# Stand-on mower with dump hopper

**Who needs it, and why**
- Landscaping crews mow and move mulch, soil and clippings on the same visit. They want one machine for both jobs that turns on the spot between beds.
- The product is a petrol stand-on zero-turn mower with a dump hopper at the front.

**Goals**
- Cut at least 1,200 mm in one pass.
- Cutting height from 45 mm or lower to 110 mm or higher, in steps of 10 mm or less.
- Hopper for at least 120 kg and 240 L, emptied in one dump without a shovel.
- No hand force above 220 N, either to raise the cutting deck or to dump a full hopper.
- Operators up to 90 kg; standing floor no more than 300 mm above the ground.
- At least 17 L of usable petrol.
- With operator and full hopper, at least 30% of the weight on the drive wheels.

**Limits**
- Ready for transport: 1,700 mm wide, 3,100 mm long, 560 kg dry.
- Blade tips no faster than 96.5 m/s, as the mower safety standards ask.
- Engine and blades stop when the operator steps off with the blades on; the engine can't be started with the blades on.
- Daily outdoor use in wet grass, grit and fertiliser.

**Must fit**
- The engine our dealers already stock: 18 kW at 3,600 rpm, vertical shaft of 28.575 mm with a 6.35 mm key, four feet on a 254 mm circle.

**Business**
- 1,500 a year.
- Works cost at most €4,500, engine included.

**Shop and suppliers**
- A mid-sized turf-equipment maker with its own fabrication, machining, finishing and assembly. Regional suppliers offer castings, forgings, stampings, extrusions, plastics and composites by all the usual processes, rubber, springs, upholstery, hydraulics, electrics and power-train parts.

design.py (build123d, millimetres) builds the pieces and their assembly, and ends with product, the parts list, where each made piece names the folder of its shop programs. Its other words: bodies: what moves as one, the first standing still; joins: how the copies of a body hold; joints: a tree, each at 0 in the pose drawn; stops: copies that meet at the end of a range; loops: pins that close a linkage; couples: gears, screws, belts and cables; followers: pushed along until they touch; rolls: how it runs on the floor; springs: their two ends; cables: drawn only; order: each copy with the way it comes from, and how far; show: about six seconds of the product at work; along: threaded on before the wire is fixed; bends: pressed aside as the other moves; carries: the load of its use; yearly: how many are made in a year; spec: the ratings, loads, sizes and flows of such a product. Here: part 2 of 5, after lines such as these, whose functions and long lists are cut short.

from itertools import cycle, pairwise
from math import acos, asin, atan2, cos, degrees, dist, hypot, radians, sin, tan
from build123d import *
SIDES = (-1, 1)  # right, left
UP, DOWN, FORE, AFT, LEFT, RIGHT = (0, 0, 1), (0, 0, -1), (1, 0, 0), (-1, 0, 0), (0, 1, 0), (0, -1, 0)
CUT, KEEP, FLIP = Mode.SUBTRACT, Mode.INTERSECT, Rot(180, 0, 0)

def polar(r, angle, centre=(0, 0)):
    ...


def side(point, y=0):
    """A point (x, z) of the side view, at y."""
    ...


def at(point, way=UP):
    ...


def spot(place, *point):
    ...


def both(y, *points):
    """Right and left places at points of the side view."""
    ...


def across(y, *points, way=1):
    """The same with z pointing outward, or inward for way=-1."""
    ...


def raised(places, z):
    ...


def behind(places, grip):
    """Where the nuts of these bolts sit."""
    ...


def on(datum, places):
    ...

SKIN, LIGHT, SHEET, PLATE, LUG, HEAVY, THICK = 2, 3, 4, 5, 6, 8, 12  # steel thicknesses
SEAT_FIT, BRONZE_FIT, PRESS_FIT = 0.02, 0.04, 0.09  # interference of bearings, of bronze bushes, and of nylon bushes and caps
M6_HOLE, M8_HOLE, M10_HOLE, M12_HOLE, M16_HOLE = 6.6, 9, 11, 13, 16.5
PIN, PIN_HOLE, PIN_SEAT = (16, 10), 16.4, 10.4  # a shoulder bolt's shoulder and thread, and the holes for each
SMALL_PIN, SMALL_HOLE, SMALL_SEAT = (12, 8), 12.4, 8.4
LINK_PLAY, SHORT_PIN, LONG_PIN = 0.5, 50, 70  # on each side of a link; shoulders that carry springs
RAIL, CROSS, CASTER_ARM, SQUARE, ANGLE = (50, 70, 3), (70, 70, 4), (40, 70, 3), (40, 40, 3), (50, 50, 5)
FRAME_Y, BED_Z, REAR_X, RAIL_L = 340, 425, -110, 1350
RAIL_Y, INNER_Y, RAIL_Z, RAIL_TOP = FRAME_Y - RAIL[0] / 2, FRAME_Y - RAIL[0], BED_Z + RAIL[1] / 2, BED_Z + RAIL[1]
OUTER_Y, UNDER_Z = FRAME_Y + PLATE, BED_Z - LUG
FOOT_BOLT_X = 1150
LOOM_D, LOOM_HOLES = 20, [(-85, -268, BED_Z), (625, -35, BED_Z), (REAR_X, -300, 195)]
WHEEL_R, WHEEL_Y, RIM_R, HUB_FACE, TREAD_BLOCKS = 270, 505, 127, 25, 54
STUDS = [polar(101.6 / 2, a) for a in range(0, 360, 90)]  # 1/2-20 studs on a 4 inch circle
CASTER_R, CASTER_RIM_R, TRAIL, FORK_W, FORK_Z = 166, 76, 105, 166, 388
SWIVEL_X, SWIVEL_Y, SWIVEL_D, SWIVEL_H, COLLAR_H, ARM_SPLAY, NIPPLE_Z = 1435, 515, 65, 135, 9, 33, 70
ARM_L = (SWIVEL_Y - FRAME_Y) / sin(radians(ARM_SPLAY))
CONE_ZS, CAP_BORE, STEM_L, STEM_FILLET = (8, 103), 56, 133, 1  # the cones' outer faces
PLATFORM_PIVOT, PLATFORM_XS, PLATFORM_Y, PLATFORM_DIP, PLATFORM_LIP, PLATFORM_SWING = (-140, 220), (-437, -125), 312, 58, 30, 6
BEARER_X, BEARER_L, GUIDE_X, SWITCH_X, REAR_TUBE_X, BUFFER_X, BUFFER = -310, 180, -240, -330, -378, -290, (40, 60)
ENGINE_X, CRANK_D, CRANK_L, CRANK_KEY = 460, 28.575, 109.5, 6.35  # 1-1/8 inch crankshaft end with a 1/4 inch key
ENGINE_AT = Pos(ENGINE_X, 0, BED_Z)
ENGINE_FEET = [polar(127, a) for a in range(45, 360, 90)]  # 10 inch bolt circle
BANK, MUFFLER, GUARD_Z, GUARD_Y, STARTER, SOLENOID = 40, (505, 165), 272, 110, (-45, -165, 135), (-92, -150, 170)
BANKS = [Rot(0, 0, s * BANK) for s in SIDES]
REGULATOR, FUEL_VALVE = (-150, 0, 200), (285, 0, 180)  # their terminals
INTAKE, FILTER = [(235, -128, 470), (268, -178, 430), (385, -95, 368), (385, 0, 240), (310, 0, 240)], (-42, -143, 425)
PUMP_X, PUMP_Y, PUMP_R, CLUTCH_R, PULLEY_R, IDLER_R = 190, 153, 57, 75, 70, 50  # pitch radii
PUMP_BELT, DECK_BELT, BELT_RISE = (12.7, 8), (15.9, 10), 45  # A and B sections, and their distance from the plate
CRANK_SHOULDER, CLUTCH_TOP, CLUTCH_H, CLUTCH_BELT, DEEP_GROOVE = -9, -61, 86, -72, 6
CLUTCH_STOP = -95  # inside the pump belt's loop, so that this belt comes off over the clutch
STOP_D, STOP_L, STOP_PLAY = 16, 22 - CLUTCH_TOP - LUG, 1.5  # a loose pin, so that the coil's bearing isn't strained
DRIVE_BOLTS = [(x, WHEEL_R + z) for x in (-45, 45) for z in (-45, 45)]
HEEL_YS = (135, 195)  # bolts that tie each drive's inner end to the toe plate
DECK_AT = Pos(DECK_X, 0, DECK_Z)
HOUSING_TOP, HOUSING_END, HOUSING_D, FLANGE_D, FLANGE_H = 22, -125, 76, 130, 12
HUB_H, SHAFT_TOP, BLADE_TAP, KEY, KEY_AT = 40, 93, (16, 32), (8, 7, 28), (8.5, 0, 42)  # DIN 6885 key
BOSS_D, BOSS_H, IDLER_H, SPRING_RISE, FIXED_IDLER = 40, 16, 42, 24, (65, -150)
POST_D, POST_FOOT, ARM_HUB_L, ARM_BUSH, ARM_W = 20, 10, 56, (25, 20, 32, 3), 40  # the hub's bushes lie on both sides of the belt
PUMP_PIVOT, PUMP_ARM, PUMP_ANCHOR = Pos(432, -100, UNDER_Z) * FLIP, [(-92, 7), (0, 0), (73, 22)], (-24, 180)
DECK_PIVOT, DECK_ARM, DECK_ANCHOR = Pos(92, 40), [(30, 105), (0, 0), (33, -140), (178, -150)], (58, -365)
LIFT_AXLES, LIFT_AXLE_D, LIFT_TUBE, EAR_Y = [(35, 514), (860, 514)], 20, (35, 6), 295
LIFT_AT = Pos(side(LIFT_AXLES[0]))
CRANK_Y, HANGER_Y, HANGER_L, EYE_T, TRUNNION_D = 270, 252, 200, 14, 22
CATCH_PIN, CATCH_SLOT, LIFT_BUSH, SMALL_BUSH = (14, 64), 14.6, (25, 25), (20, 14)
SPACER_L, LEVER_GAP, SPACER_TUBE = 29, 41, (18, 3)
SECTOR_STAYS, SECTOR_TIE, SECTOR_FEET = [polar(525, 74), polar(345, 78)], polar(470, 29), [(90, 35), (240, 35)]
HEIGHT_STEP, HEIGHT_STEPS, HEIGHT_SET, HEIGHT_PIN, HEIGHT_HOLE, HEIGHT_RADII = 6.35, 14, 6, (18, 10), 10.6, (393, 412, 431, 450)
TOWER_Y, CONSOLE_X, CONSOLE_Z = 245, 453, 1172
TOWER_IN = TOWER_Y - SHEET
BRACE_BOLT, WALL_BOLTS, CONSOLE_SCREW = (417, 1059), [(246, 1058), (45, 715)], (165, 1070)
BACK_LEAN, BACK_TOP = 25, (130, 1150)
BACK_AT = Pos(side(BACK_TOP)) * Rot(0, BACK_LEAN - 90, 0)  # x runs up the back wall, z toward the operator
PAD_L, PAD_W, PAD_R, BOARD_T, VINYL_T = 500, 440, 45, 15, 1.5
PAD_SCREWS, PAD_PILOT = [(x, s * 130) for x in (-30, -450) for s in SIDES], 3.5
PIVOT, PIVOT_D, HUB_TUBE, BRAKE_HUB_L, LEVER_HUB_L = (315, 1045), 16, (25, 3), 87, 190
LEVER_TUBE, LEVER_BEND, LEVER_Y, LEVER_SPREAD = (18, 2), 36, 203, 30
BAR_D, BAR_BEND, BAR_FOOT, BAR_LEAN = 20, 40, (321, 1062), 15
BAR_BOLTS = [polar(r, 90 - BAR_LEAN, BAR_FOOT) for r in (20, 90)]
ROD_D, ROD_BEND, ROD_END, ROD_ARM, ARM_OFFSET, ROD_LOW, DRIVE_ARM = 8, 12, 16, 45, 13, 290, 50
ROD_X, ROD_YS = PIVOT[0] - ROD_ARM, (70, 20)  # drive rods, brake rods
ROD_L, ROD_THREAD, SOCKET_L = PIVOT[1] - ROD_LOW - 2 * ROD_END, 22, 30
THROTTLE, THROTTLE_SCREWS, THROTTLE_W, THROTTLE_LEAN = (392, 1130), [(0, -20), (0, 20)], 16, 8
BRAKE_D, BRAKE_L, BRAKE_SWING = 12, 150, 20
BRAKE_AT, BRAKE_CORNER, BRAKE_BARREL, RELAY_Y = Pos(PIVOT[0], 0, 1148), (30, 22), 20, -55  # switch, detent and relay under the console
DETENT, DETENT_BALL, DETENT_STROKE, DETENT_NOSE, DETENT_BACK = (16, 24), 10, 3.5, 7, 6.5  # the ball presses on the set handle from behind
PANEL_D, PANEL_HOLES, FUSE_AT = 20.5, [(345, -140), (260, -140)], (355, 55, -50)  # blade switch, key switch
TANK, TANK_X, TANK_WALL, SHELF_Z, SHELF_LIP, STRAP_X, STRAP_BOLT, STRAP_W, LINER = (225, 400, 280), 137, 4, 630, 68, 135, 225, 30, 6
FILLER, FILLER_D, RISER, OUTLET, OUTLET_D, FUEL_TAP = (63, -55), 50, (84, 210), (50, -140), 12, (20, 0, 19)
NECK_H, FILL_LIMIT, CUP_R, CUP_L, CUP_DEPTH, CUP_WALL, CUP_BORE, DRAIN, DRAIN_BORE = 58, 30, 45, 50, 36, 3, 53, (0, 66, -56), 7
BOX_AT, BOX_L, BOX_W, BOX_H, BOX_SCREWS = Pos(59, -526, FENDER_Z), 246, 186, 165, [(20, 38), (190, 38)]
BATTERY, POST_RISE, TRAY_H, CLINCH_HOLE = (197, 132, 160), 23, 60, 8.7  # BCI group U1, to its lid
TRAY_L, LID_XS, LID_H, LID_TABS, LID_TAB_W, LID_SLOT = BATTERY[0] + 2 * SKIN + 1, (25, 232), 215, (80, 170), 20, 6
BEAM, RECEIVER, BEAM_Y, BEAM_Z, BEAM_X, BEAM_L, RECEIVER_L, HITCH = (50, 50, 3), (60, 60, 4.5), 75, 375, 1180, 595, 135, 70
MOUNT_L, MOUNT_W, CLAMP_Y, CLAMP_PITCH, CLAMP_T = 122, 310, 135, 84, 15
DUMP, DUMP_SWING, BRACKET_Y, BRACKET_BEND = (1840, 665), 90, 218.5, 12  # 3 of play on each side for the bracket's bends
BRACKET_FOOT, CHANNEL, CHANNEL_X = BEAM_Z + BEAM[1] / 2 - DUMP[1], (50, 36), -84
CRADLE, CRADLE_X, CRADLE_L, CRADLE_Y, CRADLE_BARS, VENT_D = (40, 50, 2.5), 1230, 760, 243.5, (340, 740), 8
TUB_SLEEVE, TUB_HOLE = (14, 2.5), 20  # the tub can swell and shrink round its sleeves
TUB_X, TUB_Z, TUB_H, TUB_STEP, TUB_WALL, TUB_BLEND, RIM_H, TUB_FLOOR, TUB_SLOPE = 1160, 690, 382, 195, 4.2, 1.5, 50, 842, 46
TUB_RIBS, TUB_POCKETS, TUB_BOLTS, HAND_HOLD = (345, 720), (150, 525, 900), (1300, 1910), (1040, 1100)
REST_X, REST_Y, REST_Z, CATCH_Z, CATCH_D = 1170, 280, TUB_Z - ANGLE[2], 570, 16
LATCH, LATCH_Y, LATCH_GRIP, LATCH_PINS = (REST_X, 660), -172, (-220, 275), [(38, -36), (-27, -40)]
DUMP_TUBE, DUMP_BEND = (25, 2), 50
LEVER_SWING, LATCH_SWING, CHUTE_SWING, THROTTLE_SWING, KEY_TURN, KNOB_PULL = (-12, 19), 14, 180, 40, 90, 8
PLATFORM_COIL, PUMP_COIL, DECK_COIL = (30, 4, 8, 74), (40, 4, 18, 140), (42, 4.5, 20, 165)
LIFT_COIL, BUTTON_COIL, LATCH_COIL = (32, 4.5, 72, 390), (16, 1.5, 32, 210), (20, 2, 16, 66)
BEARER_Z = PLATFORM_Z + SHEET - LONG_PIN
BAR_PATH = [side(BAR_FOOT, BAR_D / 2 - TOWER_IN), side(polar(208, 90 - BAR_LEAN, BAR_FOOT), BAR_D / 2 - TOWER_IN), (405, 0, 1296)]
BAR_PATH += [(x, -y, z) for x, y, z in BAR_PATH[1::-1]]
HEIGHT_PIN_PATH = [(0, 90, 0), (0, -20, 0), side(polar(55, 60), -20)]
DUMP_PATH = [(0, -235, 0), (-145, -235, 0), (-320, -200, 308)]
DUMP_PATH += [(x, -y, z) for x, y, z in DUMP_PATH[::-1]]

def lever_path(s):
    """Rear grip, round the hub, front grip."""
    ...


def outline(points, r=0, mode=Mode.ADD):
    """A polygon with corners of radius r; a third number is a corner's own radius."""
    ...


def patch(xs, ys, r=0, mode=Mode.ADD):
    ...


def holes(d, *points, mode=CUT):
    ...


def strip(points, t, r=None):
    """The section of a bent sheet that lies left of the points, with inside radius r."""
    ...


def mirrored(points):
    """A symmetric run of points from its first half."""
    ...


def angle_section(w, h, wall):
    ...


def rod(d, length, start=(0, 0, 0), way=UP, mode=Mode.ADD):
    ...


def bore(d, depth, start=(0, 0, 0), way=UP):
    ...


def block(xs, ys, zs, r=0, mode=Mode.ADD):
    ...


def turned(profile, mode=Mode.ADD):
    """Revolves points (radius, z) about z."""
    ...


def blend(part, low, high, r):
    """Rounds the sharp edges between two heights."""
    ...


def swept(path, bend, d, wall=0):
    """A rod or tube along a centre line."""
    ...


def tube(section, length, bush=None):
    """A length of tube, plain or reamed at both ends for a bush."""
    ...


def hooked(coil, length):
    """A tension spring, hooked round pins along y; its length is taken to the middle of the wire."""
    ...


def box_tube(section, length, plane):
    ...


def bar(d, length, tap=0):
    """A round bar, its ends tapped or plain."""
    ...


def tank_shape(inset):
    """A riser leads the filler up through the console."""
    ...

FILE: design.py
def make_tank():
    with BuildPart() as p:
        add(tank_shape(0))
        add(tank_shape(TANK_WALL), mode=CUT)
        bore(FILLER_D, TANK_WALL, (*FILLER, TANK[2] / 2 + RISER[1]), DOWN)
        bore(OUTLET_D, TANK_WALL, (*OUTLET, TANK[2] / 2), DOWN)
    return p.part

def make_tank_strap():
    with BuildPart() as p:
        with BuildSketch(Plane.YZ):
            strip(mirrored([(-STRAP_BOLT - 13, 0), (-TANK[1] / 2 - LINER, 0), (-TANK[1] / 2 - LINER, TANK[2] + 2 * LINER)]), SKIN)
        extrude(amount=STRAP_W / 2, both=True)
        with GridLocations(0, 2 * STRAP_BOLT, 1, 2):
            Hole(M8_HOLE / 2)
    return p.part


def cup_body(inset, top=0):
    with BuildPart() as p:
        with BuildSketch(Plane.XY.offset(top)):
            SlotCenterPoint((0, CUP_L / 2), (0, 0), 2 * (CUP_R - inset))
        extrude(amount=CUP_DEPTH + top - inset, dir=DOWN, taper=3)
        fillet(p.edges().group_by(Axis.Z)[0], 7 - inset)
    return p.part


def make_spill_cup():  # seals the console round the filler, and drains spilt petrol through a hose
    with BuildPart() as p:
        with BuildSketch():
            SlotCenterPoint((0, CUP_L / 2), (0, 0), 2 * CUP_R + 10)
        extrude(amount=CUP_WALL)
        add(cup_body(0))
        add(cup_body(CUP_WALL, CUP_WALL), mode=CUT)
        rod(CUP_BORE + 2 * CUP_WALL, 12, (0, 0, -CUP_DEPTH))
        Hole(CUP_BORE / 2)
        rod(DRAIN_BORE + 2 * CUP_WALL, -DRAIN[2] - CUP_DEPTH, DRAIN)
        bore(DRAIN_BORE, -DRAIN[2], DRAIN)
    return p.part


def make_tower_brace():
    with BuildPart() as p:
        with BuildSketch():
            strip([(-55, -TOWER_IN), (-SKIN, -TOWER_IN), (-SKIN, TOWER_IN), (-55, TOWER_IN)], LIGHT)
        extrude(amount=26, both=True)
        bore(9, 2 * TOWER_IN, (BRACE_BOLT[0] - CONSOLE_X, -TOWER_IN, 0), LEFT)
        for s in SIDES:
            bore(CLINCH_HOLE, 10, (0, s * CONSOLE_SCREW[0], CONSOLE_SCREW[1] - BRACE_BOLT[1]), AFT)
    return p.part


def make_back_wall():
    with BuildPart() as p:
        with BuildSketch(Plane.YZ):
            strip(mirrored([(TOWER_IN, -300), (TOWER_IN, 0)]), SKIN)
        extrude(amount=-450)
        with BuildSketch(Plane.XZ):
            outline([(0, 5, 0), (0, -160), (-86, -190), (-150, -262), (-255, -292), (-450, -160), (-450, 5, 0)], 10)
        extrude(amount=TOWER_Y, both=True, mode=KEEP)
        with BuildSketch():
            patch((-615, -400), (10 - TOWER_IN, TOWER_IN - 10), 10)
        extrude(amount=-SKIN)
        with Locations(*PAD_SCREWS):
            Hole(2.75)
        with Locations(*on(BACK_AT.inverse(), across(TOWER_IN, *WALL_BOLTS))):
            Hole(M8_HOLE / 2, 5)
        with Locations(*on(BACK_AT.inverse() * LIFT_AT, across(TOWER_IN, *SECTOR_STAYS)[::2])):
            Hole(M10_HOLE / 2, 5)
    return p.part


def make_console():
    rise = CONSOLE_Z - BACK_TOP[1]
    corner = (BACK_TOP[0] + rise * tan(radians(BACK_LEAN)) + SKIN / cos(radians(BACK_LEAN)), CONSOLE_Z)
    slot = ((CONSOLE_Z - PIVOT[1]) * sin(radians(BRAKE_SWING)) + BRAKE_D / 2) / cos(radians(BRAKE_SWING))
    gate = BRAKE_D / 2 + LINK_PLAY  # the slot's edge holds the brake handle against its detent ball
    with BuildPart() as p:
        with BuildSketch(Plane.XZ):
            strip([(CONSOLE_X, 1042), (CONSOLE_X, 1106), (430, CONSOLE_Z), corner, polar(72, -90 - BACK_LEAN, corner)], SKIN)
        extrude(amount=LEVER_Y - 18, both=True)
        with BuildSketch(Plane.YZ.offset(CONSOLE_X)):
            patch((1 - TOWER_IN, TOWER_IN - 1), (1042, 1100), 3)
        extrude(amount=-SKIN)
        with BuildSketch(Plane.XY.offset(CONSOLE_Z)):
            holes(PANEL_D, *PANEL_HOLES, mode=Mode.ADD)
            with Locations((TANK_X + FILLER[0], FILLER[1])):
                SlotCenterPoint((0, CUP_L / 2), (0, 0), 2 * CUP_R)
            patch((PIVOT[0] - slot, PIVOT[0] + BRAKE_D / 2), (-gate, gate), 3)
        extrude(amount=-SKIN, mode=CUT)
        with Locations(*[BACK_AT * Pos(*q) for q in PAD_SCREWS[:2]]):
            Hole(2.75, 5)
        for s in SIDES:
            bore(M6_HOLE, SKIN, (CONSOLE_X, s * CONSOLE_SCREW[0], CONSOLE_SCREW[1]), AFT)
    return p.part


def pad_shape():
    """Foam and board together."""
    with BuildPart() as p:
        with BuildSketch(Plane.XZ):
            outline([(0, 0), (0, 66, 60), (-170, 134, 350), (-PAD_L, 105, 60), (-PAD_L, 0)])
        extrude(amount=PAD_W / 2, both=True)
        fillet([e for e in p.edges() if abs(e.center().Y) > 1 and e.center().Z > 1], PAD_R)
    return p.part


def make_pad_foam():
    with BuildPart() as p:
        add(pad_shape())
        split(bisect_by=Plane.XY.offset(BOARD_T))
    return p.part


def make_pad_board():
    with BuildPart() as p:
        with BuildSketch():
            patch((-PAD_L, 0), (-PAD_W / 2, PAD_W / 2), PAD_R)
        extrude(amount=BOARD_T)
        with Locations(*PAD_SCREWS):
            Hole(PAD_PILOT / 2)
    return p.part


def make_pad_cover():
    with BuildPart() as p:
        add(pad_shape())
        offset(amount=VINYL_T, openings=p.faces().sort_by(Axis.Z)[0])
    return p.part


def make_fixed_bar():
    with BuildPart() as p:
        swept(BAR_PATH, BAR_BEND, BAR_D)
        for q in BAR_BOLTS:
            bore(8, 2 * TOWER_Y, side(q, -TOWER_Y), LEFT)
    return p.part


def make_drive_lever(s):
    with BuildPart() as p:
        swept(lever_path(s), LEVER_BEND, *LEVER_TUBE)
    return p.part


def make_lever_axle():
    return bar(PIVOT_D, 2 * TOWER_IN, 8)


def make_lever_hub():
    return tube(HUB_TUBE, LEVER_HUB_L, SMALL_BUSH)


def make_brake_hub():
    return tube(HUB_TUBE, BRAKE_HUB_L, SMALL_BUSH)


def make_lever_web():
    with BuildPart() as p:
        Cylinder(LEVER_BEND - LEVER_TUBE[0] / 2, LUG)
        Hole(HUB_TUBE[0] / 2 + 0.15)
    return p.part


def make_lever_arm():
    with BuildPart() as p:
        with BuildSketch():
            outline([(21, -24, 20), (21, 24, 20), (-ROD_ARM - 12, 11), (-ROD_ARM - 12, -11)], 10)
            holes(HUB_TUBE[0] + 0.3, (0, 0))
            holes(ROD_D + 0.4, (-ROD_ARM, 0))
        extrude(amount=PLATE)
    return p.part


def make_brake_handle():
    return bar(BRAKE_D, BRAKE_L)

def make_brake_bracket():
    x, y = BRAKE_CORNER
    with BuildPart() as p:
        with BuildSketch():
            strip([(x, RELAY_Y - 20), (x, y), (-DETENT_BACK - 22, y)], SHEET)
        extrude(amount=CONSOLE_Z - SKIN - BRAKE_AT.position.Z, both=True)
        bore(DETENT[0] + 0.5, SHEET, (-DETENT_BACK, y, 0), RIGHT)
        for d, across_y in ((12.5, 0), (M6_HOLE, RELAY_Y)):
            bore(d, SHEET, (x, across_y, 0), AFT)
    return p.part


def make_control_rod():  # threaded left-hand below and right-hand above: turning it sets the tracking
    return bar(ROD_D, ROD_L)


BOX_NOSE = [(BOX_L, -9), (320, -50), (390, -50), (390, 67), (BOX_L + 4, BOX_H)]


def make_battery_tray():
    with BuildPart() as p:
        with BuildSketch(Plane.XZ.offset(-BOX_W)):
            strip([(0, BOX_H), (0, 0), (TRAY_L, 0), (TRAY_L, TRAY_H)], SKIN)
        extrude(amount=BOX_W - SKIN)
    return p.part


def make_battery_stop():
    with BuildPart() as p:
        with BuildSketch(Plane.XZ.offset(BATTERY[1] + 1 - BOX_W)):
            patch((SKIN, TRAY_L - SKIN), (SKIN, TRAY_H), 4)
        extrude(amount=SKIN)
    return p.part

def make_box_side():
    with BuildPart() as p:
        with BuildSketch(Plane.XZ):
            outline([(0, BOX_H), (0, 0), (BOX_L - 15, 0), *BOX_NOSE[1:]], 4)
            holes(CLINCH_HOLE, *BOX_SCREWS)
        extrude(amount=-SKIN)
    return p.part


def make_box_nose():
    with BuildPart() as p:
        with BuildSketch(Plane.XZ.offset(-SKIN)):
            strip(BOX_NOSE, SKIN)
        extrude(amount=-110)
        bore(PANEL_D, SKIN, FUSE_AT)
    return p.part


def make_battery_clamp():
    """Covers the terminals and presses the battery down through a foam block; two tabs hold its far edge in the sector."""
    with BuildPart() as p:
        with BuildSketch(Plane.YZ):
            strip([(BOX_W + 8, LID_H), (62, LID_H), (34, BOX_H + 2 * SKIN), (-SKIN, BOX_H + 2 * SKIN), (-SKIN, 24)], SKIN)
        extrude(amount=LID_XS[1])
        with BuildSketch():
            outline([(0, -5), (220, -5), (220, 14), (LID_XS[1], 22), (LID_XS[1], BOX_W - 1), (LID_XS[0], BOX_W - 1), (LID_XS[0], 22), (0, 14)])
            for x in LID_TABS:
                patch((x - LID_TAB_W / 2, x + LID_TAB_W / 2), (BOX_W - 10, BOX_W + 7), 3)
        extrude(amount=LID_H, mode=KEEP)
        with BuildSketch(Plane.XZ):
            patch((40, 170), (0, 38), 5)
            holes(M6_HOLE, *BOX_SCREWS, mode=Mode.ADD)
        extrude(amount=SKIN, mode=CUT)
    return p.part


# ---- Hopper
CLAMP_HOLES = [(a * CLAMP_PITCH / 2, s * CLAMP_Y, CROSS[1] / 2 + THICK) for a in SIDES for s in SIDES]


def make_mount_plate():
    with BuildPart() as p:
        with BuildSketch():
            RectangleRounded(MOUNT_L, MOUNT_W, 10)
            holes(M12_HOLE, *[q[:2] for q in CLAMP_HOLES])
        extrude(amount=THICK)
    return p.part


def make_mount_cheek():
    middle = polar(CROSS[1] / 2 + THICK, 45)
    edge = polar(MOUNT_L / 2 + 1, -45, middle)
    with BuildPart() as p:
        with BuildSketch(Plane.XZ):
            outline([middle, edge, (edge[0], -95, 4), (110, -95, 4), (110, 2, 25), (60, 44, 15)])
        extrude(amount=THICK / 2, both=True)
    return p.part


def make_clamp_bar():
    with BuildPart() as p:
        with BuildSketch():
            RectangleRounded(MOUNT_L, 40, 6)
            holes(M12_HOLE, (-CLAMP_PITCH / 2, 0), (CLAMP_PITCH / 2, 0))
        extrude(amount=-CLAMP_T)
    return p.part


def make_beam(section=BEAM, length=BEAM_L):
    with BuildPart() as p:
        add(box_tube(section, length, Plane.YZ))
        bore(M16_HOLE, section[0], (HITCH, -section[0] / 2, 0), LEFT)
    return p.part


def make_receiver():  # takes a 50 mm hitch bar; the M16 bolt is its pin, and is only snugged
    return make_beam(RECEIVER, RECEIVER_L)


def make_cross_bracket():
    foot = BRACKET_FOOT
    with BuildPart() as p:
        with BuildSketch(Plane.YZ):
            strip(mirrored([(-BRACKET_Y, 30), (-BRACKET_Y, foot)]), HEAVY, BRACKET_BEND)
        extrude(amount=130, both=True)
        with BuildSketch(Plane.XZ):
            outline([(-115, foot - 5), (-CRADLE[1] / 2, foot - 5), (-CRADLE[1] / 2, -85, 80), (21, -10, 25), (21, 20, 18), (-25, 20, 25), (-115, -110, 220)])
            holes(PIN_SEAT, (0, 0))
            holes(M12_HOLE, (-94, -200))
        extrude(amount=FRAME_Y, both=True, mode=KEEP)
    return p.part


def make_bracket_channel():  # makes a box of the bracket's foot, against the twist of the dump stop
    half = BRACKET_Y - HEAVY
    with BuildPart() as p:
        with BuildSketch(Plane.XZ):
            strip(mirrored([(CHANNEL[0] / 2, 0), (CHANNEL[0] / 2, CHANNEL[1])]), SHEET)
        extrude(amount=half, both=True)
        with BuildSketch(Plane.YZ):
            outline(mirrored([(half - BRACKET_BEND, 0), (half, BRACKET_BEND), (half, CHANNEL[1])]))
        extrude(amount=CHANNEL[0], both=True, mode=KEEP)
    return p.part


def make_cradle_rail():
    with BuildPart() as p:
        add(box_tube(CRADLE, CRADLE_L, Plane.YZ))
        for d, x in ((SMALL_BUSH[0], DUMP[0] - CRADLE_X), *((VENT_D, x) for x in CRADLE_BARS)):
            bore(d, CRADLE[0], (x, -CRADLE[0] / 2, 0), LEFT)
        for x in TUB_BOLTS:
            for d, depth in ((M8_HOLE, CRADLE[1]), (TUB_SLEEVE[0] + 0.5, CRADLE[2])):
                bore(d, depth, (x - CRADLE_X, 0, CRADLE[1] / 2), DOWN)
    return p.part


def make_tub_sleeve():  # takes the bolt's clamping off the plastic and the hollow rail
    return tube(TUB_SLEEVE, CRADLE[1] - CRADLE[2] + TUB_WALL)


def make_rest_sleeve():  # keeps the bolt from crushing the rail
    return tube(SPACER_TUBE, RAIL[1] - RAIL[2])


def make_cradle_bar():
    return box_tube(CRADLE, 2 * CRADLE_Y - CRADLE[0], Plane.XZ)


def make_cradle_angle():
    with BuildPart() as p:
        with BuildSketch(Plane.XZ):
            angle_section(*ANGLE)
        extrude(amount=REST_Y + 15, both=True)
    return p.part


def make_dump_handle():
    with BuildPart() as p:
        swept(DUMP_PATH, DUMP_BEND, *DUMP_TUBE)
    return p.part


def make_latch_lug():
    wall = CRADLE_X - ANGLE[2] - LATCH[0]
    with BuildPart() as p:
        with BuildSketch(Plane.XZ):
            outline([(-17, 17, 14), (-17, -17, 14), (30, -52, 10), (wall, -52, 5), (wall, 17)])
            holes(SMALL_SEAT, (0, 0), LATCH_PINS[0])
        extrude(amount=LUG)
    return p.part


def make_tub_latch():
    """Its hook hangs plumb under the pivot, so no pull opens it. The tail stops it on the cradle when shut, the spur on the fixed spring pin when open."""
    hook, tail = CATCH_Z - CATCH_D / 2 - 2 - LATCH[1], REST_Z - LATCH[1]
    spur = degrees(atan2(*LATCH_PINS[0][::-1]) + asin(SMALL_PIN[0] / 2 / hypot(*LATCH_PINS[0]))) + LATCH_SWING
    with BuildPart() as p:
        with BuildSketch(Plane.XZ):
            outline([(36, tail, 2), (20, tail, 2), (10, 15), (-105, 15, 30), (-208, 298, 12), (-242, 285, 12), (-128, -17, 45), (-40, -17, 10),
                     (-40, hook - 45), (-20, hook - 45), (12, hook - 5, 2), (12, hook, 1), (-14, hook, 3), (-14, -18), (12, -16, 10),
                     polar(36, spur), (*polar(56, spur), 2), (48, -4)], 4)  # hook, lead-in and stops
            holes(SMALL_HOLE, (0, 0))
            holes(M8_HOLE, LATCH_GRIP)
            holes(SMALL_SEAT, LATCH_PINS[1])
        extrude(amount=-LUG)
    return p.part


def make_latch_spring():
    return hooked(LATCH_COIL, LATCH_SPRING_L)


def make_rest_foot():
    with BuildPart() as p:
        with BuildSketch():
            outline([(y, x) for x, y in mirrored([(240, -2), (250, 26), (FRAME_Y - 3, 26), (FRAME_Y - 3, -48)])], 5)
            holes(M10_HOLE, *[(FOOT_BOLT_X - REST_X, s * RAIL_Y) for s in SIDES])
        extrude(amount=LUG)
    return p.part


def make_rest_post():
    return box_tube(SQUARE, REST_Z - LIGHT - RAIL_TOP - LUG, Plane.XY)


def make_catch_bar():
    return bar(CATCH_D, 2 * REST_Y - SQUARE[0])


SHOE = [(-60, 197), (-30, 42), (-30, -LIGHT), (45, -LIGHT)]


def make_rest_shoe():
    with BuildPart() as p:
        with BuildSketch(Plane.XZ):
            strip(SHOE, LIGHT)
        extrude(amount=26, both=True)
    return p.part


def make_rest_upright():
    with BuildPart() as p:
        with BuildSketch(Plane.XZ):
            outline([SHOE[0], SHOE[1], (SHOE[1][0], 4), (-74, 8, 5), (-74, 194, 4)])
        extrude(amount=LIGHT / 2, both=True)
    return p.part


def basin(zs, rear, front, half, r, low_r, inset):
    """A drafted body between two heights, given its ends and half width at each, and drawn in by inset below and all round."""
    def wall(pair, way):
        slope = (pair[1] - pair[0]) / (zs[1] - zs[0])
        return [(pair[0] + slope * (z - zs[0]) + way * inset * hypot(1, slope), z) for z in (zs[0] + inset, zs[1])]
    with BuildPart() as p:
        with BuildSketch(Plane.XZ):
            outline(wall(front, -1) + wall(rear, 1)[::-1])
        extrude(amount=2 * half[1], both=True)
        with BuildSketch(Plane.YZ):
            outline(mirrored(wall(half, -1)))
        extrude(amount=2 * front[1], both=True, mode=KEEP)
        fillet(p.edges().group_by(Axis.Z)[1], r - inset)
        if low_r:
            fillet(p.edges().group_by(Axis.Z)[0], low_r - inset)
    return p.part


def tub_body(inset):
    def front(*zs):
        return [TUB_FLOOR + z / tan(radians(TUB_SLOPE)) for z in zs]
    lower, upper = (0, TUB_STEP + 20), (TUB_STEP, TUB_H)
    rib = basin((12, TUB_H), (-13, -19), (13, 19), (338, 380), 9, 6, inset) + basin((TUB_STEP - 10, TUB_H), (-17, -21), (17, 21), (372, 383), 9, 6, inset)
    pocket = basin((280, TUB_H), (-37, -40), (37, 40), (380, 384), 11, 9, inset)
    bead = basin((0, 25), (58, 54), (792, 796), (22, 26), 20, 4, -inset)  # stiffens the floor
    with BuildPart() as p:
        add(basin(upper, (-68, -76), front(*upper), (362, 370), 60, 7, inset))
        add(basin((0, TUB_H + 20), (-200, -200), (1145, 1160), (372, 372), 55, 0, inset), mode=KEEP)
        add(basin(lower, (0, -38), front(*lower), (308, 345), 55, 22, inset))
        with Locations(*[(x, 0) for x in TUB_RIBS]):
            add(rib)
        with Locations(*[(x, 0) for x in TUB_POCKETS]):
            add(pocket)
        blend(p.part, -1, TUB_H - 1, TUB_BLEND + inset)
        with Locations(Pos(0, 0, 20) * FLIP), GridLocations(0, 100, 1, 4):
            add(bead, mode=CUT)
        blend(p.part, -1, 10, 8 - inset)
    return p.part


def tub_rim(inset):
    with BuildPart() as p:
        add(basin((TUB_H - RIM_H - 2 * inset, TUB_H - inset), (-108, -106), (1185, 1183), (402, 400), 80, 0, inset))
        fillet(p.faces().sort_by(Axis.Z)[-1].edges(), 8 - inset)
        with Locations((0, -410), (0, 410)):
            add(basin((TUB_H - 18, TUB_H + 5), (HAND_HOLD[0], HAND_HOLD[0] - 6), (HAND_HOLD[1], HAND_HOLD[1] + 6), (22, 26), 10, 4, -inset), mode=CUT)
    return p.part


def tub_notches():
    with BuildPart() as p:
        with BuildSketch(Plane.XZ):
            for a, b in (HAND_HOLD, (-150, -30)):
                outline([(a - 2, TUB_H - RIM_H - 1), (b + 2, TUB_H - RIM_H - 1), (b, TUB_H - RIM_H + 13, 4), (a, TUB_H - RIM_H + 13, 4)])
        extrude(amount=450, both=True)
    return p.part


def make_tub():
    with BuildPart() as p:
        add(tub_rim(0))
        add(tub_rim(TUB_WALL), mode=CUT)
        add(tub_notches(), mode=CUT)
        add(tub_body(0))
        add(tub_body(TUB_WALL), mode=CUT)
        blend(p.part, TUB_H - TUB_WALL - 0.1, TUB_H - 1, TUB_BLEND)
        blend(p.part, TUB_H - 0.1, TUB_H + 1, 4)
        with Locations(*[(x - TUB_X, s * CRADLE_Y) for x in TUB_BOLTS for s in SIDES]):
            Hole(TUB_HOLE / 2, 10)
    return p.part


# ---- Bought parts
HEX = {6: (10, 4, 5.2, 7), 8: (13, 5.3, 6.8, 9.2), 10: (16, 6.4, 8.4, 11.4),  # flats, head, nut, lock nut
       12: (18, 7.5, 10.8, 14.4), 16: (24, 10, 14.8, 19.6), 20: (30, 12.5, 18, 24)}


def hexagon(flats, height):
    with BuildSketch() as head:
        RegularPolygon(flats / 2, 6, major_radius=False)
    extrude(head.sketch, height)


def make_bolt(d, length, head=None):
    with BuildPart() as p:
        hexagon(*(head or HEX[d][:2]))
        rod(d, length, way=DOWN)
    return p.part


def make_screw(d, length, head_d, head_h):
    with BuildPart() as p:
        turned([(0, -length), (d / 2, -length), (d / 2, 0), (head_d / 2, 0), (head_d / 2, head_h, 0.8 * head_h), (0, head_h)])
    return p.part


def make_shoulder_bolt(d, thread, shoulder):
    """Its origin is the face of the shoulder."""
    with BuildPart() as p:
        with Locations((0, 0, shoulder)):
            add(make_bolt(d, shoulder, (d + 6, 7.5)))
        rod(thread, 2 * thread + 1, way=DOWN)
    return p.part


def make_nut(d, flats, height):
    with BuildPart() as p:
        hexagon(flats, height)
        turned([(0, 0), (flats / 2, 0), (flats / 2 + 0.6 * height, height / 2), (flats / 2, height), (0, height)], KEEP)
        Hole(d / 2)
    return p.part


def make_lock_nut(d):
    flats, _, height, whole = HEX[d]
    with BuildPart() as p:
        hexagon(flats, height)
        rod(0.9 * flats, whole)
        Hole(d / 2)
    return p.part


def make_clinch_nut():
    with BuildPart() as p:
        turned([(3, -0.9), (CLINCH_HOLE / 2, -0.9), (CLINCH_HOLE / 2, 0), (5.5, 0), (5.5, 4), (3, 4)])
    return p.part


def make_ring(inner, outer, height):
    return tube((outer, (outer - inner) / 2), height)


def make_outer_ring(inner, outer, width):
    """A bearing's outer ring with its two seals."""
    with BuildPart() as p:
        turned([(r, width / 2 + z) for z, r in mirrored([(width / 2 - 1, inner / 2 + 0.1), (width / 2 - 1, outer / 2 - 3.5),
                                                         (width / 2, outer / 2 - 3.5), (width / 2, outer / 2)])])
    return p.part


def make_cone(inner, outer, width, cup):
    """A taper roller bearing's inner ring with its rollers."""
    with BuildPart() as p:
        turned([(inner / 2, 0, STEM_FILLET + 0.1), (outer / 2 - 5, 0), (outer / 2 - 2.6, width - cup), (outer / 2 - 6.6, width), (inner / 2, width)])
    return p.part


def make_cup(inner, outer, width, cup):
    with BuildPart() as p:
        turned([(outer / 2 - 2.5, width - cup), (outer / 2, width - cup), (outer / 2, width), (outer / 2 - 6.5, width)])
    return p.part


def make_seal(inner, outer, width):
    with BuildPart() as p:
        turned([(inner / 2 - 0.2, 1), (inner / 2 + 2, 0), (outer / 2 + 0.1, 0), (outer / 2 + 0.1, width), (inner / 2 + 2, width), (inner / 2 - 0.2, 2)])
    return p.part


def make_bush(inner, outer, length, flange_d, flange_h, fit=PRESS_FIT, play=0.2):
    with BuildPart() as p:
        rod(outer + fit, length, way=DOWN)
        rod(flange_d, flange_h)
        Hole((inner + play) / 2)
    return p.part


def make_buffer(d, height):
    with BuildPart() as p:
        turned([(0, -10), (4, -10), (4, 0), (d / 2, 0), (d / 2, height, 2), (0, height)])
    return p.part


def make_liner(half, edge, floor):  # drawn squeezed
    """Sponge tape round three sides of the tank."""
    with BuildPart() as p:
        with BuildSketch(Plane.XZ):
            strip(mirrored([(half, edge), (half, floor)]), LINER)
        extrude(amount=STRAP_W / 2, both=True)
    return p.part


def make_key(w, h, length):
    with BuildPart() as p:
        with BuildSketch(Plane.YZ):
            SlotOverall(length, w, rotation=90)
        extrude(amount=h)
    return p.part


def make_height_pin():  # the sprung ball in its tip is not drawn
    with BuildPart() as p:
        swept(HEIGHT_PIN_PATH, *HEIGHT_PIN)
    return p.part


def make_eye_bolt():
    with BuildPart() as p:
        rod(12, HANGER_L + 40)
        rod(25, EYE_T, (0, -EYE_T / 2, 0), LEFT)
        bore(12.2, EYE_T, (0, -EYE_T / 2, 0), LEFT)
    return p.part


def make_drive_tyre():
    with BuildPart() as p:
        with BuildSketch(Plane.XZ):
            outline([(r, z, c) for z, r, c in mirrored([(105, RIM_R, 0), (105, 141, 0), (142, 185, 70), (122, 256, 35), (45, WHEEL_R, 400)])])
            for z in (-90, -54, -18, 18, 54, 90):
                patch((WHEEL_R - 7 - z * z / 1000, WHEEL_R + 1), (z - 2, z + 2), mode=CUT)
        revolve(axis=Axis.Z)
        with BuildPart(mode=Mode.PRIVATE) as groove:
            with BuildSketch(Plane.YZ.offset(215)):
                zigzag = [(9 * (-1) ** k, 36 * k - 162) for k in range(10)]
                outline(zigzag + [(y + 6, z) for y, z in zigzag[::-1]])
            extrude(amount=60)
            with BuildSketch(Plane.XZ):
                outline([(r, z) for z, r in mirrored([(135, 200), (135, 218), (108, 248), (36, 263)])])
            extrude(amount=20, both=True, mode=CUT)
        with PolarLocations(0, TREAD_BLOCKS):
            add(groove.part, mode=CUT)
    return p.part


def make_drive_rim():
    with BuildPart() as p:
        lip = [(RIM_R, 105, 0), (139, 105, 0), (139, 112, 3), (RIM_R - 4, 112, 8)]
        dish = [(112, HUB_FACE + 4, 40), (32, HUB_FACE + 4), (32, HUB_FACE), (RIM_R - 4, HUB_FACE)]
        turned(lip + dish + [(r, -z, c) for r, z, c in lip[::-1]])
        with Locations(*STUDS):
            Hole(6.75)
        rod(11, 42, (*polar(114, -100), 50), (*polar(0.5, 80), 1))  # valve
    return p.part


def make_caster_tyre():
    with BuildPart() as p:
        turned([(r, z, c) for z, r, c in mirrored([(62, CASTER_RIM_R, 0), (62, 95, 0), (80, 110, 20), (68, CASTER_R, 50)])])
    return p.part


def make_caster_rim():
    with BuildPart() as p:
        hub = FORK_W / 2 - 2
        turned([(r, z, c) for z, r, c in mirrored([(hub, 10.1, 0), (hub, 23, 0), (18, 23, 14), (18, 68, 26), (68, 74, 12), (68, 94, 3), (62, 94, 0), (62, CASTER_RIM_R, 0)])])
    return p.part


def make_dust_cap():
    plug = (CAP_BORE + PRESS_FIT) / 2
    with BuildPart() as p:
        turned([(0, 0), (plug - 2, 0), (plug - 2, -8), (plug, -8), (plug, 0), (SWIVEL_D / 2, 0), (SWIVEL_D / 2, 3, 2), (0, 3)])
    return p.part


def make_nipple():
    with BuildPart() as p:
        add(make_bolt(6, 6, (7, 4)))
        turned([(0, 4), (2, 4), (2, 7), (3.2, 8.5), (2, 11), (0, 11)])
    return p.part


def make_engine_block():
    with BuildPart() as p:
        turned([(0, 0), (148, 0), (148, 30), (138, 34), (138, 70), (144, 72), (144, 82), (136, 86), (130, 262), (0, 262)])
        with Locations(*BANKS):
            block((100, 310), (-46, 46), (160, 252))
        block((-85, -10), (-185, -100), (120, STARTER[2]))
        block((215, 310), (-42, 42), (215, 262), 8)  # carburettor
        rod(24, 40, FUEL_VALVE)
        block((REGULATOR[0], -120), (-35, 35), (REGULATOR[2] - 25, REGULATOR[2] + 25), 4)
        block((110, 230), (-25, 25), (222, 258))
        bore(35.2, 60)
        for q in ENGINE_FEET:
            bore(10, 26, q)
    return p.part


def make_valve_cover():
    with BuildPart() as p:
        with BuildSketch(Plane.YZ.offset(310)):
            patch((-46, 46), (162, 252), 18)
        extrude(amount=35, taper=6)
        block((340, 349), (-28, 28), (184, 230), 4)
    return p.part

def make_lifting_bracket():
    with BuildPart() as p:
        with BuildSketch(Plane.XZ):
            outline([(-55, 264), (60, 264), (75, 292), (-55, 292)], 4)
        extrude(amount=SKIN)
        with Locations(at((-40, -SKIN, 278), RIGHT)):
            add(make_bolt(6, SKIN))
    return p.part


def make_starter():
    with BuildPart() as p:
        rod(70, 110, STARTER)
        rod(42, 75, SOLENOID)
    return p.part


def make_engine_shroud():
    with BuildPart() as p:
        for z, inset, nose in ((262, 0, 0), (296, 0, 0), (300, 8, 8), (322, 12, 20), (326, 22, 32), (360, 34, 95)):
            with BuildSketch(Plane.XY.offset(z)):
                outline([(x, y, r) for y, x, r in mirrored([(135 - inset / 2, inset / 2 - 160, 105), (235 - inset - nose / 4, 175 - nose / 2, 40),
                                                            (165 - inset, 300 - nose, 30)])])
        loft(ruled=True)
        rod(222, 50, (-10, 0, 360))
        for z in range(365, 410, 10):
            rod(244, 5, (-10, 0, z))  # rings of the fan guard
        with Locations((-10, 0, 405)):
            add([make_ring(d - 18, d, 5) for d in range(200, 60, -40)], mode=CUT)
        rod(16, FILTER[2] - 26 - 290, (*FILTER[:2], 290))  # carries the fuel filter
        with Locations(*BANKS):
            for y in (-62.5, 46.5):
                block((150, 290), (y, y + 16), (135, 270), 6)  # cooling ducts
    return p.part

def make_air_cleaner():
    with BuildPart() as p:
        with BuildPart(mode=Mode.PRIVATE) as can:
            turned([(0, 0), (36, 0, 6), (38, 14), (54, 14, 6), (56, 26), (70, 26, 10),
                    (70, 110), (74, 110), (74, 135), (70, 135), (70, 205), (77, 205), (77, 275, 18), (0, 275)])
        with BuildPart(mode=Mode.PRIVATE) as cap:
            turned([(0, 0), (28, 0), (28, 62), (70, 66), (98, 70), (98, 88, 5), (58, 122, 10), (0, 122)])
        with Locations(at((235, -150, 480), LEFT)):
            add(can.part)
        with Locations((195, -92, 498)):
            add(cap.part)
        block((175, 235), (-40, 70), (362, 430))
        block((205, 265), (55, 115), (535, 578), 12)
        swept(INTAKE, 32, 52)
    return p.part


def make_muffler():
    with BuildPart() as p:
        rod(130, 340, side(MUFFLER, -170), LEFT)
        fillet(p.edges().filter_by(GeomType.CIRCLE), 12)
        rod(36, 45, (MUFFLER[0] - 5, -165, MUFFLER[1] + 34), RIGHT)
        bore(31, 60, (MUFFLER[0] - 5, -150, MUFFLER[1] + 34), RIGHT)
        for s in SIDES:
            port = polar(270, s * BANK)
            swept([(*port, 160), (*port, 128), side((MUFFLER[0], 150), s * 110)], 20, 30)
            rod(20, GUARD_Z - MUFFLER[1], side(MUFFLER, s * GUARD_Y))
            bore(8, 20, (MUFFLER[0], s * GUARD_Y, GUARD_Z), DOWN)
    return p.part


def make_muffler_guard():
    with BuildPart() as p:
        with BuildSketch(Plane.YZ.offset(35)):
            strip(mirrored([(180, -22), (180, SKIN)]), SKIN)
        extrude(amount=-118)
        with GridLocations(0, 2 * GUARD_Y, 1, 2):
            Hole(M8_HOLE / 2)
    return p.part


def make_fuel_filter():
    with BuildPart() as p:
        turned([(0, -35), (4, -35), (4, -16), (26, -16, 6), (26, 16, 6), (4, 16), (4, 35), (0, 35)])
    return p.part


def make_crankshaft():
    with BuildPart() as p:
        rod(35, 59 - CRANK_SHOULDER, (0, 0, CRANK_SHOULDER))
        rod(CRANK_D, CRANK_L, way=DOWN)
        bore(11.11, 40, (0, 0, -CRANK_L))
        with Locations(CRANK_KEY_AT):
            add(make_key(CRANK_KEY, CRANK_KEY, 85), mode=CUT)
    return p.part


CRANK_KEY_AT = Pos(CRANK_D / 2 - 3.5, 0, -60)


def sheave(r, section, z, proud=2):
    """A V pulley's rim and web."""
    w, h, slope = section[0] / 2, section[1] / 2, tan(radians(19))
    flank = [(w - (2 * h + 2) * slope, r - h - 2), *[(w + proud * slope + t, r + h + proud) for t in (0, 2.3)], (w - 1, r - h - 5), (3, r - h - 9), (3, 0)]
    turned([(x, z + y) for y, x in mirrored(flank)])


def keyed_bore(d, key, zs):
    bore(d + 0.04, zs[1] - zs[0], (0, 0, zs[0]))
    block((0, d / 2 + 3.3), (-key / 2 - 0.02, key / 2 + 0.02), zs, mode=CUT)


def make_engine_pulley():
    with BuildPart() as p:
        sheave(PUMP_R, PUMP_BELT, -LUG - BELT_RISE)
        rod(48, CRANK_SHOULDER - CLUTCH_TOP, (0, 0, CLUTCH_TOP))
        keyed_bore(CRANK_D, CRANK_KEY, (CLUTCH_TOP, CRANK_SHOULDER))
    return p.part


def make_spindle_pulley():
    with BuildPart() as p:
        sheave(PULLEY_R, DECK_BELT, BELT_RISE - HOUSING_TOP, DEEP_GROOVE)
        turned([(0, 0), (16.5, 0), (16.5, 2), (22, 4), (22, HUB_H), (0, HUB_H)])
        keyed_bore(25, KEY[0], (0, HUB_H))
    return p.part


def make_clutch_rotor():
    with BuildPart() as p:
        sheave(CLUTCH_R, DECK_BELT, CLUTCH_BELT, DEEP_GROOVE)
        rod(45, CLUTCH_H, way=DOWN)
        rod(150, 16.7, (0, 0, -57))
        rod(58, 3.7, way=DOWN)
        keyed_bore(CRANK_D, CRANK_KEY, (-60, 0))
        Hole(6)
    return p.part


def make_clutch_coil():
    with BuildPart() as p:
        rod(146, 36, (0, 0, -40))
        block((CLUTCH_STOP - 20, -60), (-20, 20), (-10, -4))
        Hole(22.6)
        bore(STOP_D + 2 * STOP_PLAY, 10, (CLUTCH_STOP, 0, -12))
    return p.part


def make_idler():
    with BuildPart() as p:
        turned([(r, IDLER_H / 2 + z) for z, r in mirrored([(8, 8.6), (8, 22), (3, 25), (3, IDLER_R - 4),
                                                           (17, IDLER_R - 3), (19.5, IDLER_R + 10), (18, IDLER_R + 10), (15, IDLER_R)])])
    return p.part


def make_belt(section, wheels):
    """A V belt anticlockwise round wheels (x, y, z, pitch radius); a negative radius bears on its back."""
    w, h = section[0] / 2, section[1] / 2
    ways = [degrees(atan2(b[1] - a[1], b[0] - a[0]) - acos((a[3] - b[3]) / dist(a[:2], b[:2]))) for a, b in pairwise(wheels + wheels[:1])]

    def cut(wheel, way):
        return Plane((*polar(wheel[3], way, wheel), wheel[2]), x_dir=polar(1, way), z_dir=polar(1, way - 90))
    with BuildSketch() as vee:
        outline([(x, y) for y, x in mirrored([(w, h), (w - 2 * h * tan(radians(19)), -h)])])
    with BuildPart() as p:
        for (a, b), (way, onward) in zip(pairwise(wheels + wheels[:1]), pairwise(ways + ways[:1])):
            run = cut(b, way).origin - cut(a, way).origin
            extrude(cut(a, way) * vee.sketch, run.length, run.normalized())
            revolve(cut(b, way) * vee.sketch, Axis(b[:3], (0, 0, b[3])), (onward - way if b[3] > 0 else way - onward) % 360)
    return p.part


CASE_Y, CASE_TOP = 110, 65


def make_drive_case(s):
    with BuildPart() as p:
        block((0, 350), (CASE_Y, 230), (-70, CASE_TOP), 18)
        rod(150, 126, (0, CASE_Y - 3, 0), LEFT)
        rod(70, 100, (0, 230, 0), LEFT)
        block((-60, 60), (FRAME_Y - 22, FRAME_Y), (-60, 60))
        block((REAR_X, 0), (HEEL_YS[0] - 20, HEEL_YS[1] + 20), (-20, 20))
        for y in HEEL_YS:
            bore(10, 24, (REAR_X, y, 0), FORE)
        rod(36, 70, (ROD_X + DRIVE_ARM, CASE_Y + 2, ROD_LOW - WHEEL_R), RIGHT)
        bore(35.2, 150, (0, FRAME_Y, 0), RIGHT)
        bore(15.2, 40, (PUMP_X, PUMP_Y, CASE_TOP), DOWN)
        for x in (ROD_X - DRIVE_ARM, ROD_X + DRIVE_ARM):
            bore(14.2, CASE_Y + 30, (x, 0, ROD_LOW - WHEEL_R), LEFT)
        for x, z in DRIVE_BOLTS:
            bore(10, 22, (x, FRAME_Y, z - WHEEL_R), RIGHT)
        if s < 0:
            mirror(about=Plane.XZ, mode=Mode.REPLACE)
    return p.part


def make_drive_axle():
    with BuildPart() as p:
        rod(35, WHEEL_Y + HUB_FACE - FRAME_Y + 149.5, way=DOWN)
        turned([(0, -50), (28, -50), (32, -10), (68, -10), (68, 0), (31.5, 0), (31.5, 10), (16, 12), (16, 26), (0, 26)])
        for q in STUDS:
            rod(12.7, 26, q)
    return p.part


def make_pump_pulley():
    with BuildPart() as p:
        rise = UNDER_Z - BELT_RISE - WHEEL_R - CASE_TOP
        rod(15, rise + 52, (0, 0, -39.5))
        rod(40, rise - 4, (0, 0, 4))
        sheave(PUMP_R, PUMP_BELT, rise)
        with PolarLocations(0, 8):
            block((15, 65), (-1, 1), (6, 22))  # fan
    return p.part


def make_drive_arm(y):
    with BuildPart() as p:
        with BuildSketch():
            SlotCenterPoint((DRIVE_ARM / 2, 0), (0, 0), 24)
            holes(ROD_D + 0.3, (DRIVE_ARM, 0))
        extrude(amount=PLATE)
        rod(14, CASE_Y + 29.5 - y)
    return p.part


LID_Z = SKIN + BATTERY[2]
TERMINALS = [(x, BOX_W - 26, LID_Z + POST_RISE) for x in (TRAY_L - 22, 22)]  # plus, minus


def make_battery():
    with BuildPart() as p:
        block((SKIN + 0.5, SKIN + 0.5 + BATTERY[0]), (BOX_W - 0.5 - BATTERY[1], BOX_W - 0.5), (SKIN, LID_Z), 4)
        for q in TERMINALS:
            rod(17, POST_RISE, q, DOWN)
    return p.part


def make_battery_block():  # drawn squeezed
    with BuildPart() as p:
        block((60, 140), (75, 115), (LID_Z - 0.5, LID_H - SKIN))
    return p.part


SPADE_R, SPADE_Z = 6, -43


def spades(count):
    with Locations((0, 0, SPADE_Z)), PolarLocations(SPADE_R, count):
        Box(0.8, 4.8, 6)


def make_panel_part(terminals, knob=True):
    """A switch or fuse holder with an M20 barrel."""
    with BuildPart() as p:
        turned([(0, -40), (9, -40), (9, -18), (10, -18), (10, 0), (14, 0), (14, 4), (0, 4)])
        if knob:
            bore(10.2, 20, (0, 0, 4), DOWN)
        else:
            rod(18, 14)
        spades(terminals)
    return p.part


def make_switch_knob(d, thickness):
    with BuildPart() as p:
        turned([(0, -15.8), (5, -15.8), (5, 8), (d / 2, 8), (d / 2, 22, 4), (0, 22)])
        Box(d + 1, thickness, 50, mode=KEEP)
    return p.part


def make_plunger_switch(barrel, terminals):
    with BuildPart() as p:
        rod(22, 40, way=DOWN)
        rod(12, barrel)
        bore(6.2, barrel + 20, (0, 0, barrel), DOWN)
        spades(terminals)
    return p.part


def make_relay():  # hangs by its tab
    with BuildPart() as p:
        block((-14, 14), (-14, 14), (-40, -12), 2)
        block((-14, -12), (-8, 8), (-16, 8))
        bore(M6_HOLE, 2, (-14, 0, 0), FORE)
        spades(5)
    return p.part


def make_detent():
    with BuildPart() as p:
        rod(*DETENT)
        bore(DETENT_BALL + 0.2, DETENT_BALL + 2)
    return p.part


def make_knob(d, length, thread):
    with BuildPart() as p:
        turned([(0, 0), (0.35 * d, 0), (d / 2, 8), (d / 2, length, 0.35 * d), (0, length)])
        bore(thread, 16)
    return p.part


def make_filler_neck():
    """Its tube ends below the tank's top and keeps an air space there, which breathes through a pinhole."""
    end = -RISER[1] - FILL_LIMIT
    with BuildPart() as p:
        turned([(21, end), (23, end), (23, -4), (24.7, -4), (24.7, 0), (33, 0), (33, 4), (27, 4), (27, NECK_H), (21, NECK_H)])
        bore(1.5, 25, (0, 0, -10), FORE)
    return p.part


def make_fuel_cap():
    with BuildPart() as p:
        turned([(27, -16), (36, -16), (36, 8, 5), (0, 8), (0, 0), (27, 0)])
    return p.part


def make_fuel_pickup():
    with BuildPart() as p:
        turned([(0, 12 - TANK[2]), (4, 12 - TANK[2]), (4, -4), (5.8, -4), (5.8, 0), (14, 0), (14, 4), (10, 4), (10, 30), (4, 30), (4, 48), (0, 48)])
        rod(18, FUEL_TAP[0], FUEL_TAP, AFT)
        bore(10.2, 16, FUEL_TAP, AFT)
        Hole(2.5)
    return p.part


def make_ball_socket():
    """The rod screws in from above, the stud stands out along +y."""
    with BuildPart() as p:
        rod(20, 15, (0, -9, 0), LEFT)
        rod(13, SOCKET_L)
        bore(ROD_D, SOCKET_L - ROD_END + 2, (0, 0, SOCKET_L), DOWN)
        Sphere(6.6, rotation=(90, 0, 0), mode=CUT)
        bore(9, 7, way=LEFT)
    return p.part


def make_ball_stud():
    with BuildPart() as p:
        Sphere(6.5)
        turned([(0, 0), (3.5, 0), (3.5, 9), (6.5, 9), (6.5, ARM_OFFSET), (4, ARM_OFFSET), (4, ARM_OFFSET + 16.5), (0, ARM_OFFSET + 16.5)])
    return p.part


def make_throttle():
    with BuildPart() as p:
        rod(60, THROTTLE_W)
        Hole(6.1)
        for q in THROTTLE_SCREWS:
            bore(6, 12, q)
    return p.part


def make_throttle_lever():
    with BuildPart() as p:
        rod(12, THROTTLE_W, way=RIGHT)
        rod(30, 4, way=LEFT)
        block((-9, 9), (0, 4), (0, 100))
        with Locations((0, 2, 60)):
            add(make_knob(26, 88, 3))
    return p.part


def make_terminal_boot():
    with BuildPart() as p:
        block((-13, 24), (-18, 18), (-19, 8), 7)
        bore(16.5, 19, way=DOWN)
    return p.part


def make_grommet(t):  # its lips are drawn narrow
    with BuildPart() as p:
        turned([(r, z - t / 2) for z, r in mirrored([(t / 2 + 2, 6), (t / 2 + 2, 11), (t / 2, 11), (t / 2, LOOM_D / 2)])])
    return p.part


def make_lever_grip(path, leg):
    """A sleeve over the first bend of path, lying flat with the corner at its origin."""
    end, corner, foot = (grip_plane(path).to_local_coords(Vector(q)) for q in path[:3])
    with BuildPart() as p:
        swept([end, corner, foot.normalized() * leg], LEVER_BEND, LEVER_TUBE[0] + 8, 4.5)
    return p.part


def grip_plane(path):
    end, corner, foot = map(Vector, path[:3])
    return Plane(corner, x_dir=end - corner, z_dir=(end - corner).cross(foot - corner))


# ---- Places; copies alternate right, left
def hung(coil, a, b, pins, d=PIN[0]):
    """Place and length of a spring hooked round two pins."""
    way, over = (Vector(b) - Vector(a)).normalized(), (d + coil[1]) / 2 + 0.1
    return Plane(Vector(a) - way * over, way.cross(Vector(pins)), way).location, dist(a, b) + 2 * over


def lift_point(axle, point):
    return axle[0] + point[0], axle[1] + point[1]


SWIVELS = both(SWIVEL_Y, (SWIVEL_X, FORK_Z + COLLAR_H))
SWIVEL_TUBES = [q * Rot(0, 0, -s * 65) for q, s in zip(SWIVELS, SIDES)]
SWIVEL_BEARINGS = raised(SWIVELS, CONE_ZS[0]) + behind(SWIVELS, -CONE_ZS[1])
CASTERS = across(SWIVEL_Y, (SWIVEL_X - TRAIL, CASTER_R))
CASTER_BOLTS = raised(CASTERS, FORK_W / 2 + THICK)
NIPPLES = [q * at((-SWIVEL_D / 2, 0, NIPPLE_Z), AFT) for q in SWIVEL_TUBES]
ARM_ROOT = SWIVEL_X - ARM_L * cos(radians(ARM_SPLAY)) - CASTER_ARM[0] / 2 / sin(radians(ARM_SPLAY))
WHEELS = across(WHEEL_Y, (0, WHEEL_R))
LUG_NUTS = [w * Pos(*q, HUB_FACE + 4) for q in STUDS for w in WHEELS]
PLATFORM_PINS, BUFFERS = (both(PLATFORM_Y, (x, BEARER_Z)) for x in (GUIDE_X, BUFFER_X))
SWITCH_AT = Pos(SWITCH_X, -PLATFORM_Y, BEARER_Z - ANGLE[2])
AXLES = [*LIFT_AXLES, PLATFORM_PIVOT]

ENGINE_BOLTS = [ENGINE_AT * Pos(*q, -LUG) * FLIP for q in ENGINE_FEET]
GUARD_BOLTS = on(ENGINE_AT, both(GUARD_Y, (MUFFLER[0], GUARD_Z + SKIN)))
FILTER_AT = ENGINE_AT * at(FILTER, (*polar(1, -60), 0))
CLUTCH_AT = ENGINE_AT * Pos(0, 0, CLUTCH_TOP)
CLUTCH_BOLT = CLUTCH_AT * Pos(0, 0, -CLUTCH_H) * FLIP
CASE_BOLTS = across(OUTER_Y, *DRIVE_BOLTS) + [at((REAR_X - SHEET, s * y, WHEEL_R), AFT) for y in HEEL_YS for s in SIDES]
PUMPS = both(PUMP_Y, (PUMP_X, WHEEL_R + CASE_TOP))
ARM_POSTS = [PUMP_PIVOT, DECK_AT * DECK_PIVOT]
ARM_PIVOTS, ARM_HUBS = raised(ARM_POSTS, BOSS_H), raised(ARM_POSTS, POST_FOOT + ARM_BUSH[3])
IDLERS = [q * Pos(*line[0], HEAVY) for q, line in zip(ARM_PIVOTS, (PUMP_ARM, DECK_ARM))] + [DECK_AT * Pos(*FIXED_IDLER, BOSS_H + HEAVY)]
IDLER_BOLTS = behind(IDLERS[:2], HEAVY) + raised(IDLERS[2:], IDLER_H)
ARM_PINS = [q * Pos(*line[-1], HEAVY) for q, line in zip(ARM_PIVOTS, (PUMP_ARM, DECK_ARM))]
ANCHOR_PINS = [q * Pos(*point, HEAVY) for q, point in zip(ARM_PIVOTS, (PUMP_ANCHOR, DECK_ANCHOR))]
IDLER_SPRINGS, IDLER_SPRING_LS = zip(*[hung(coil, *[spot(q, 0, 0, SPRING_RISE) for q in pins], UP) for coil, *pins in zip((PUMP_COIL, DECK_COIL), ARM_PINS, ANCHOR_PINS)])
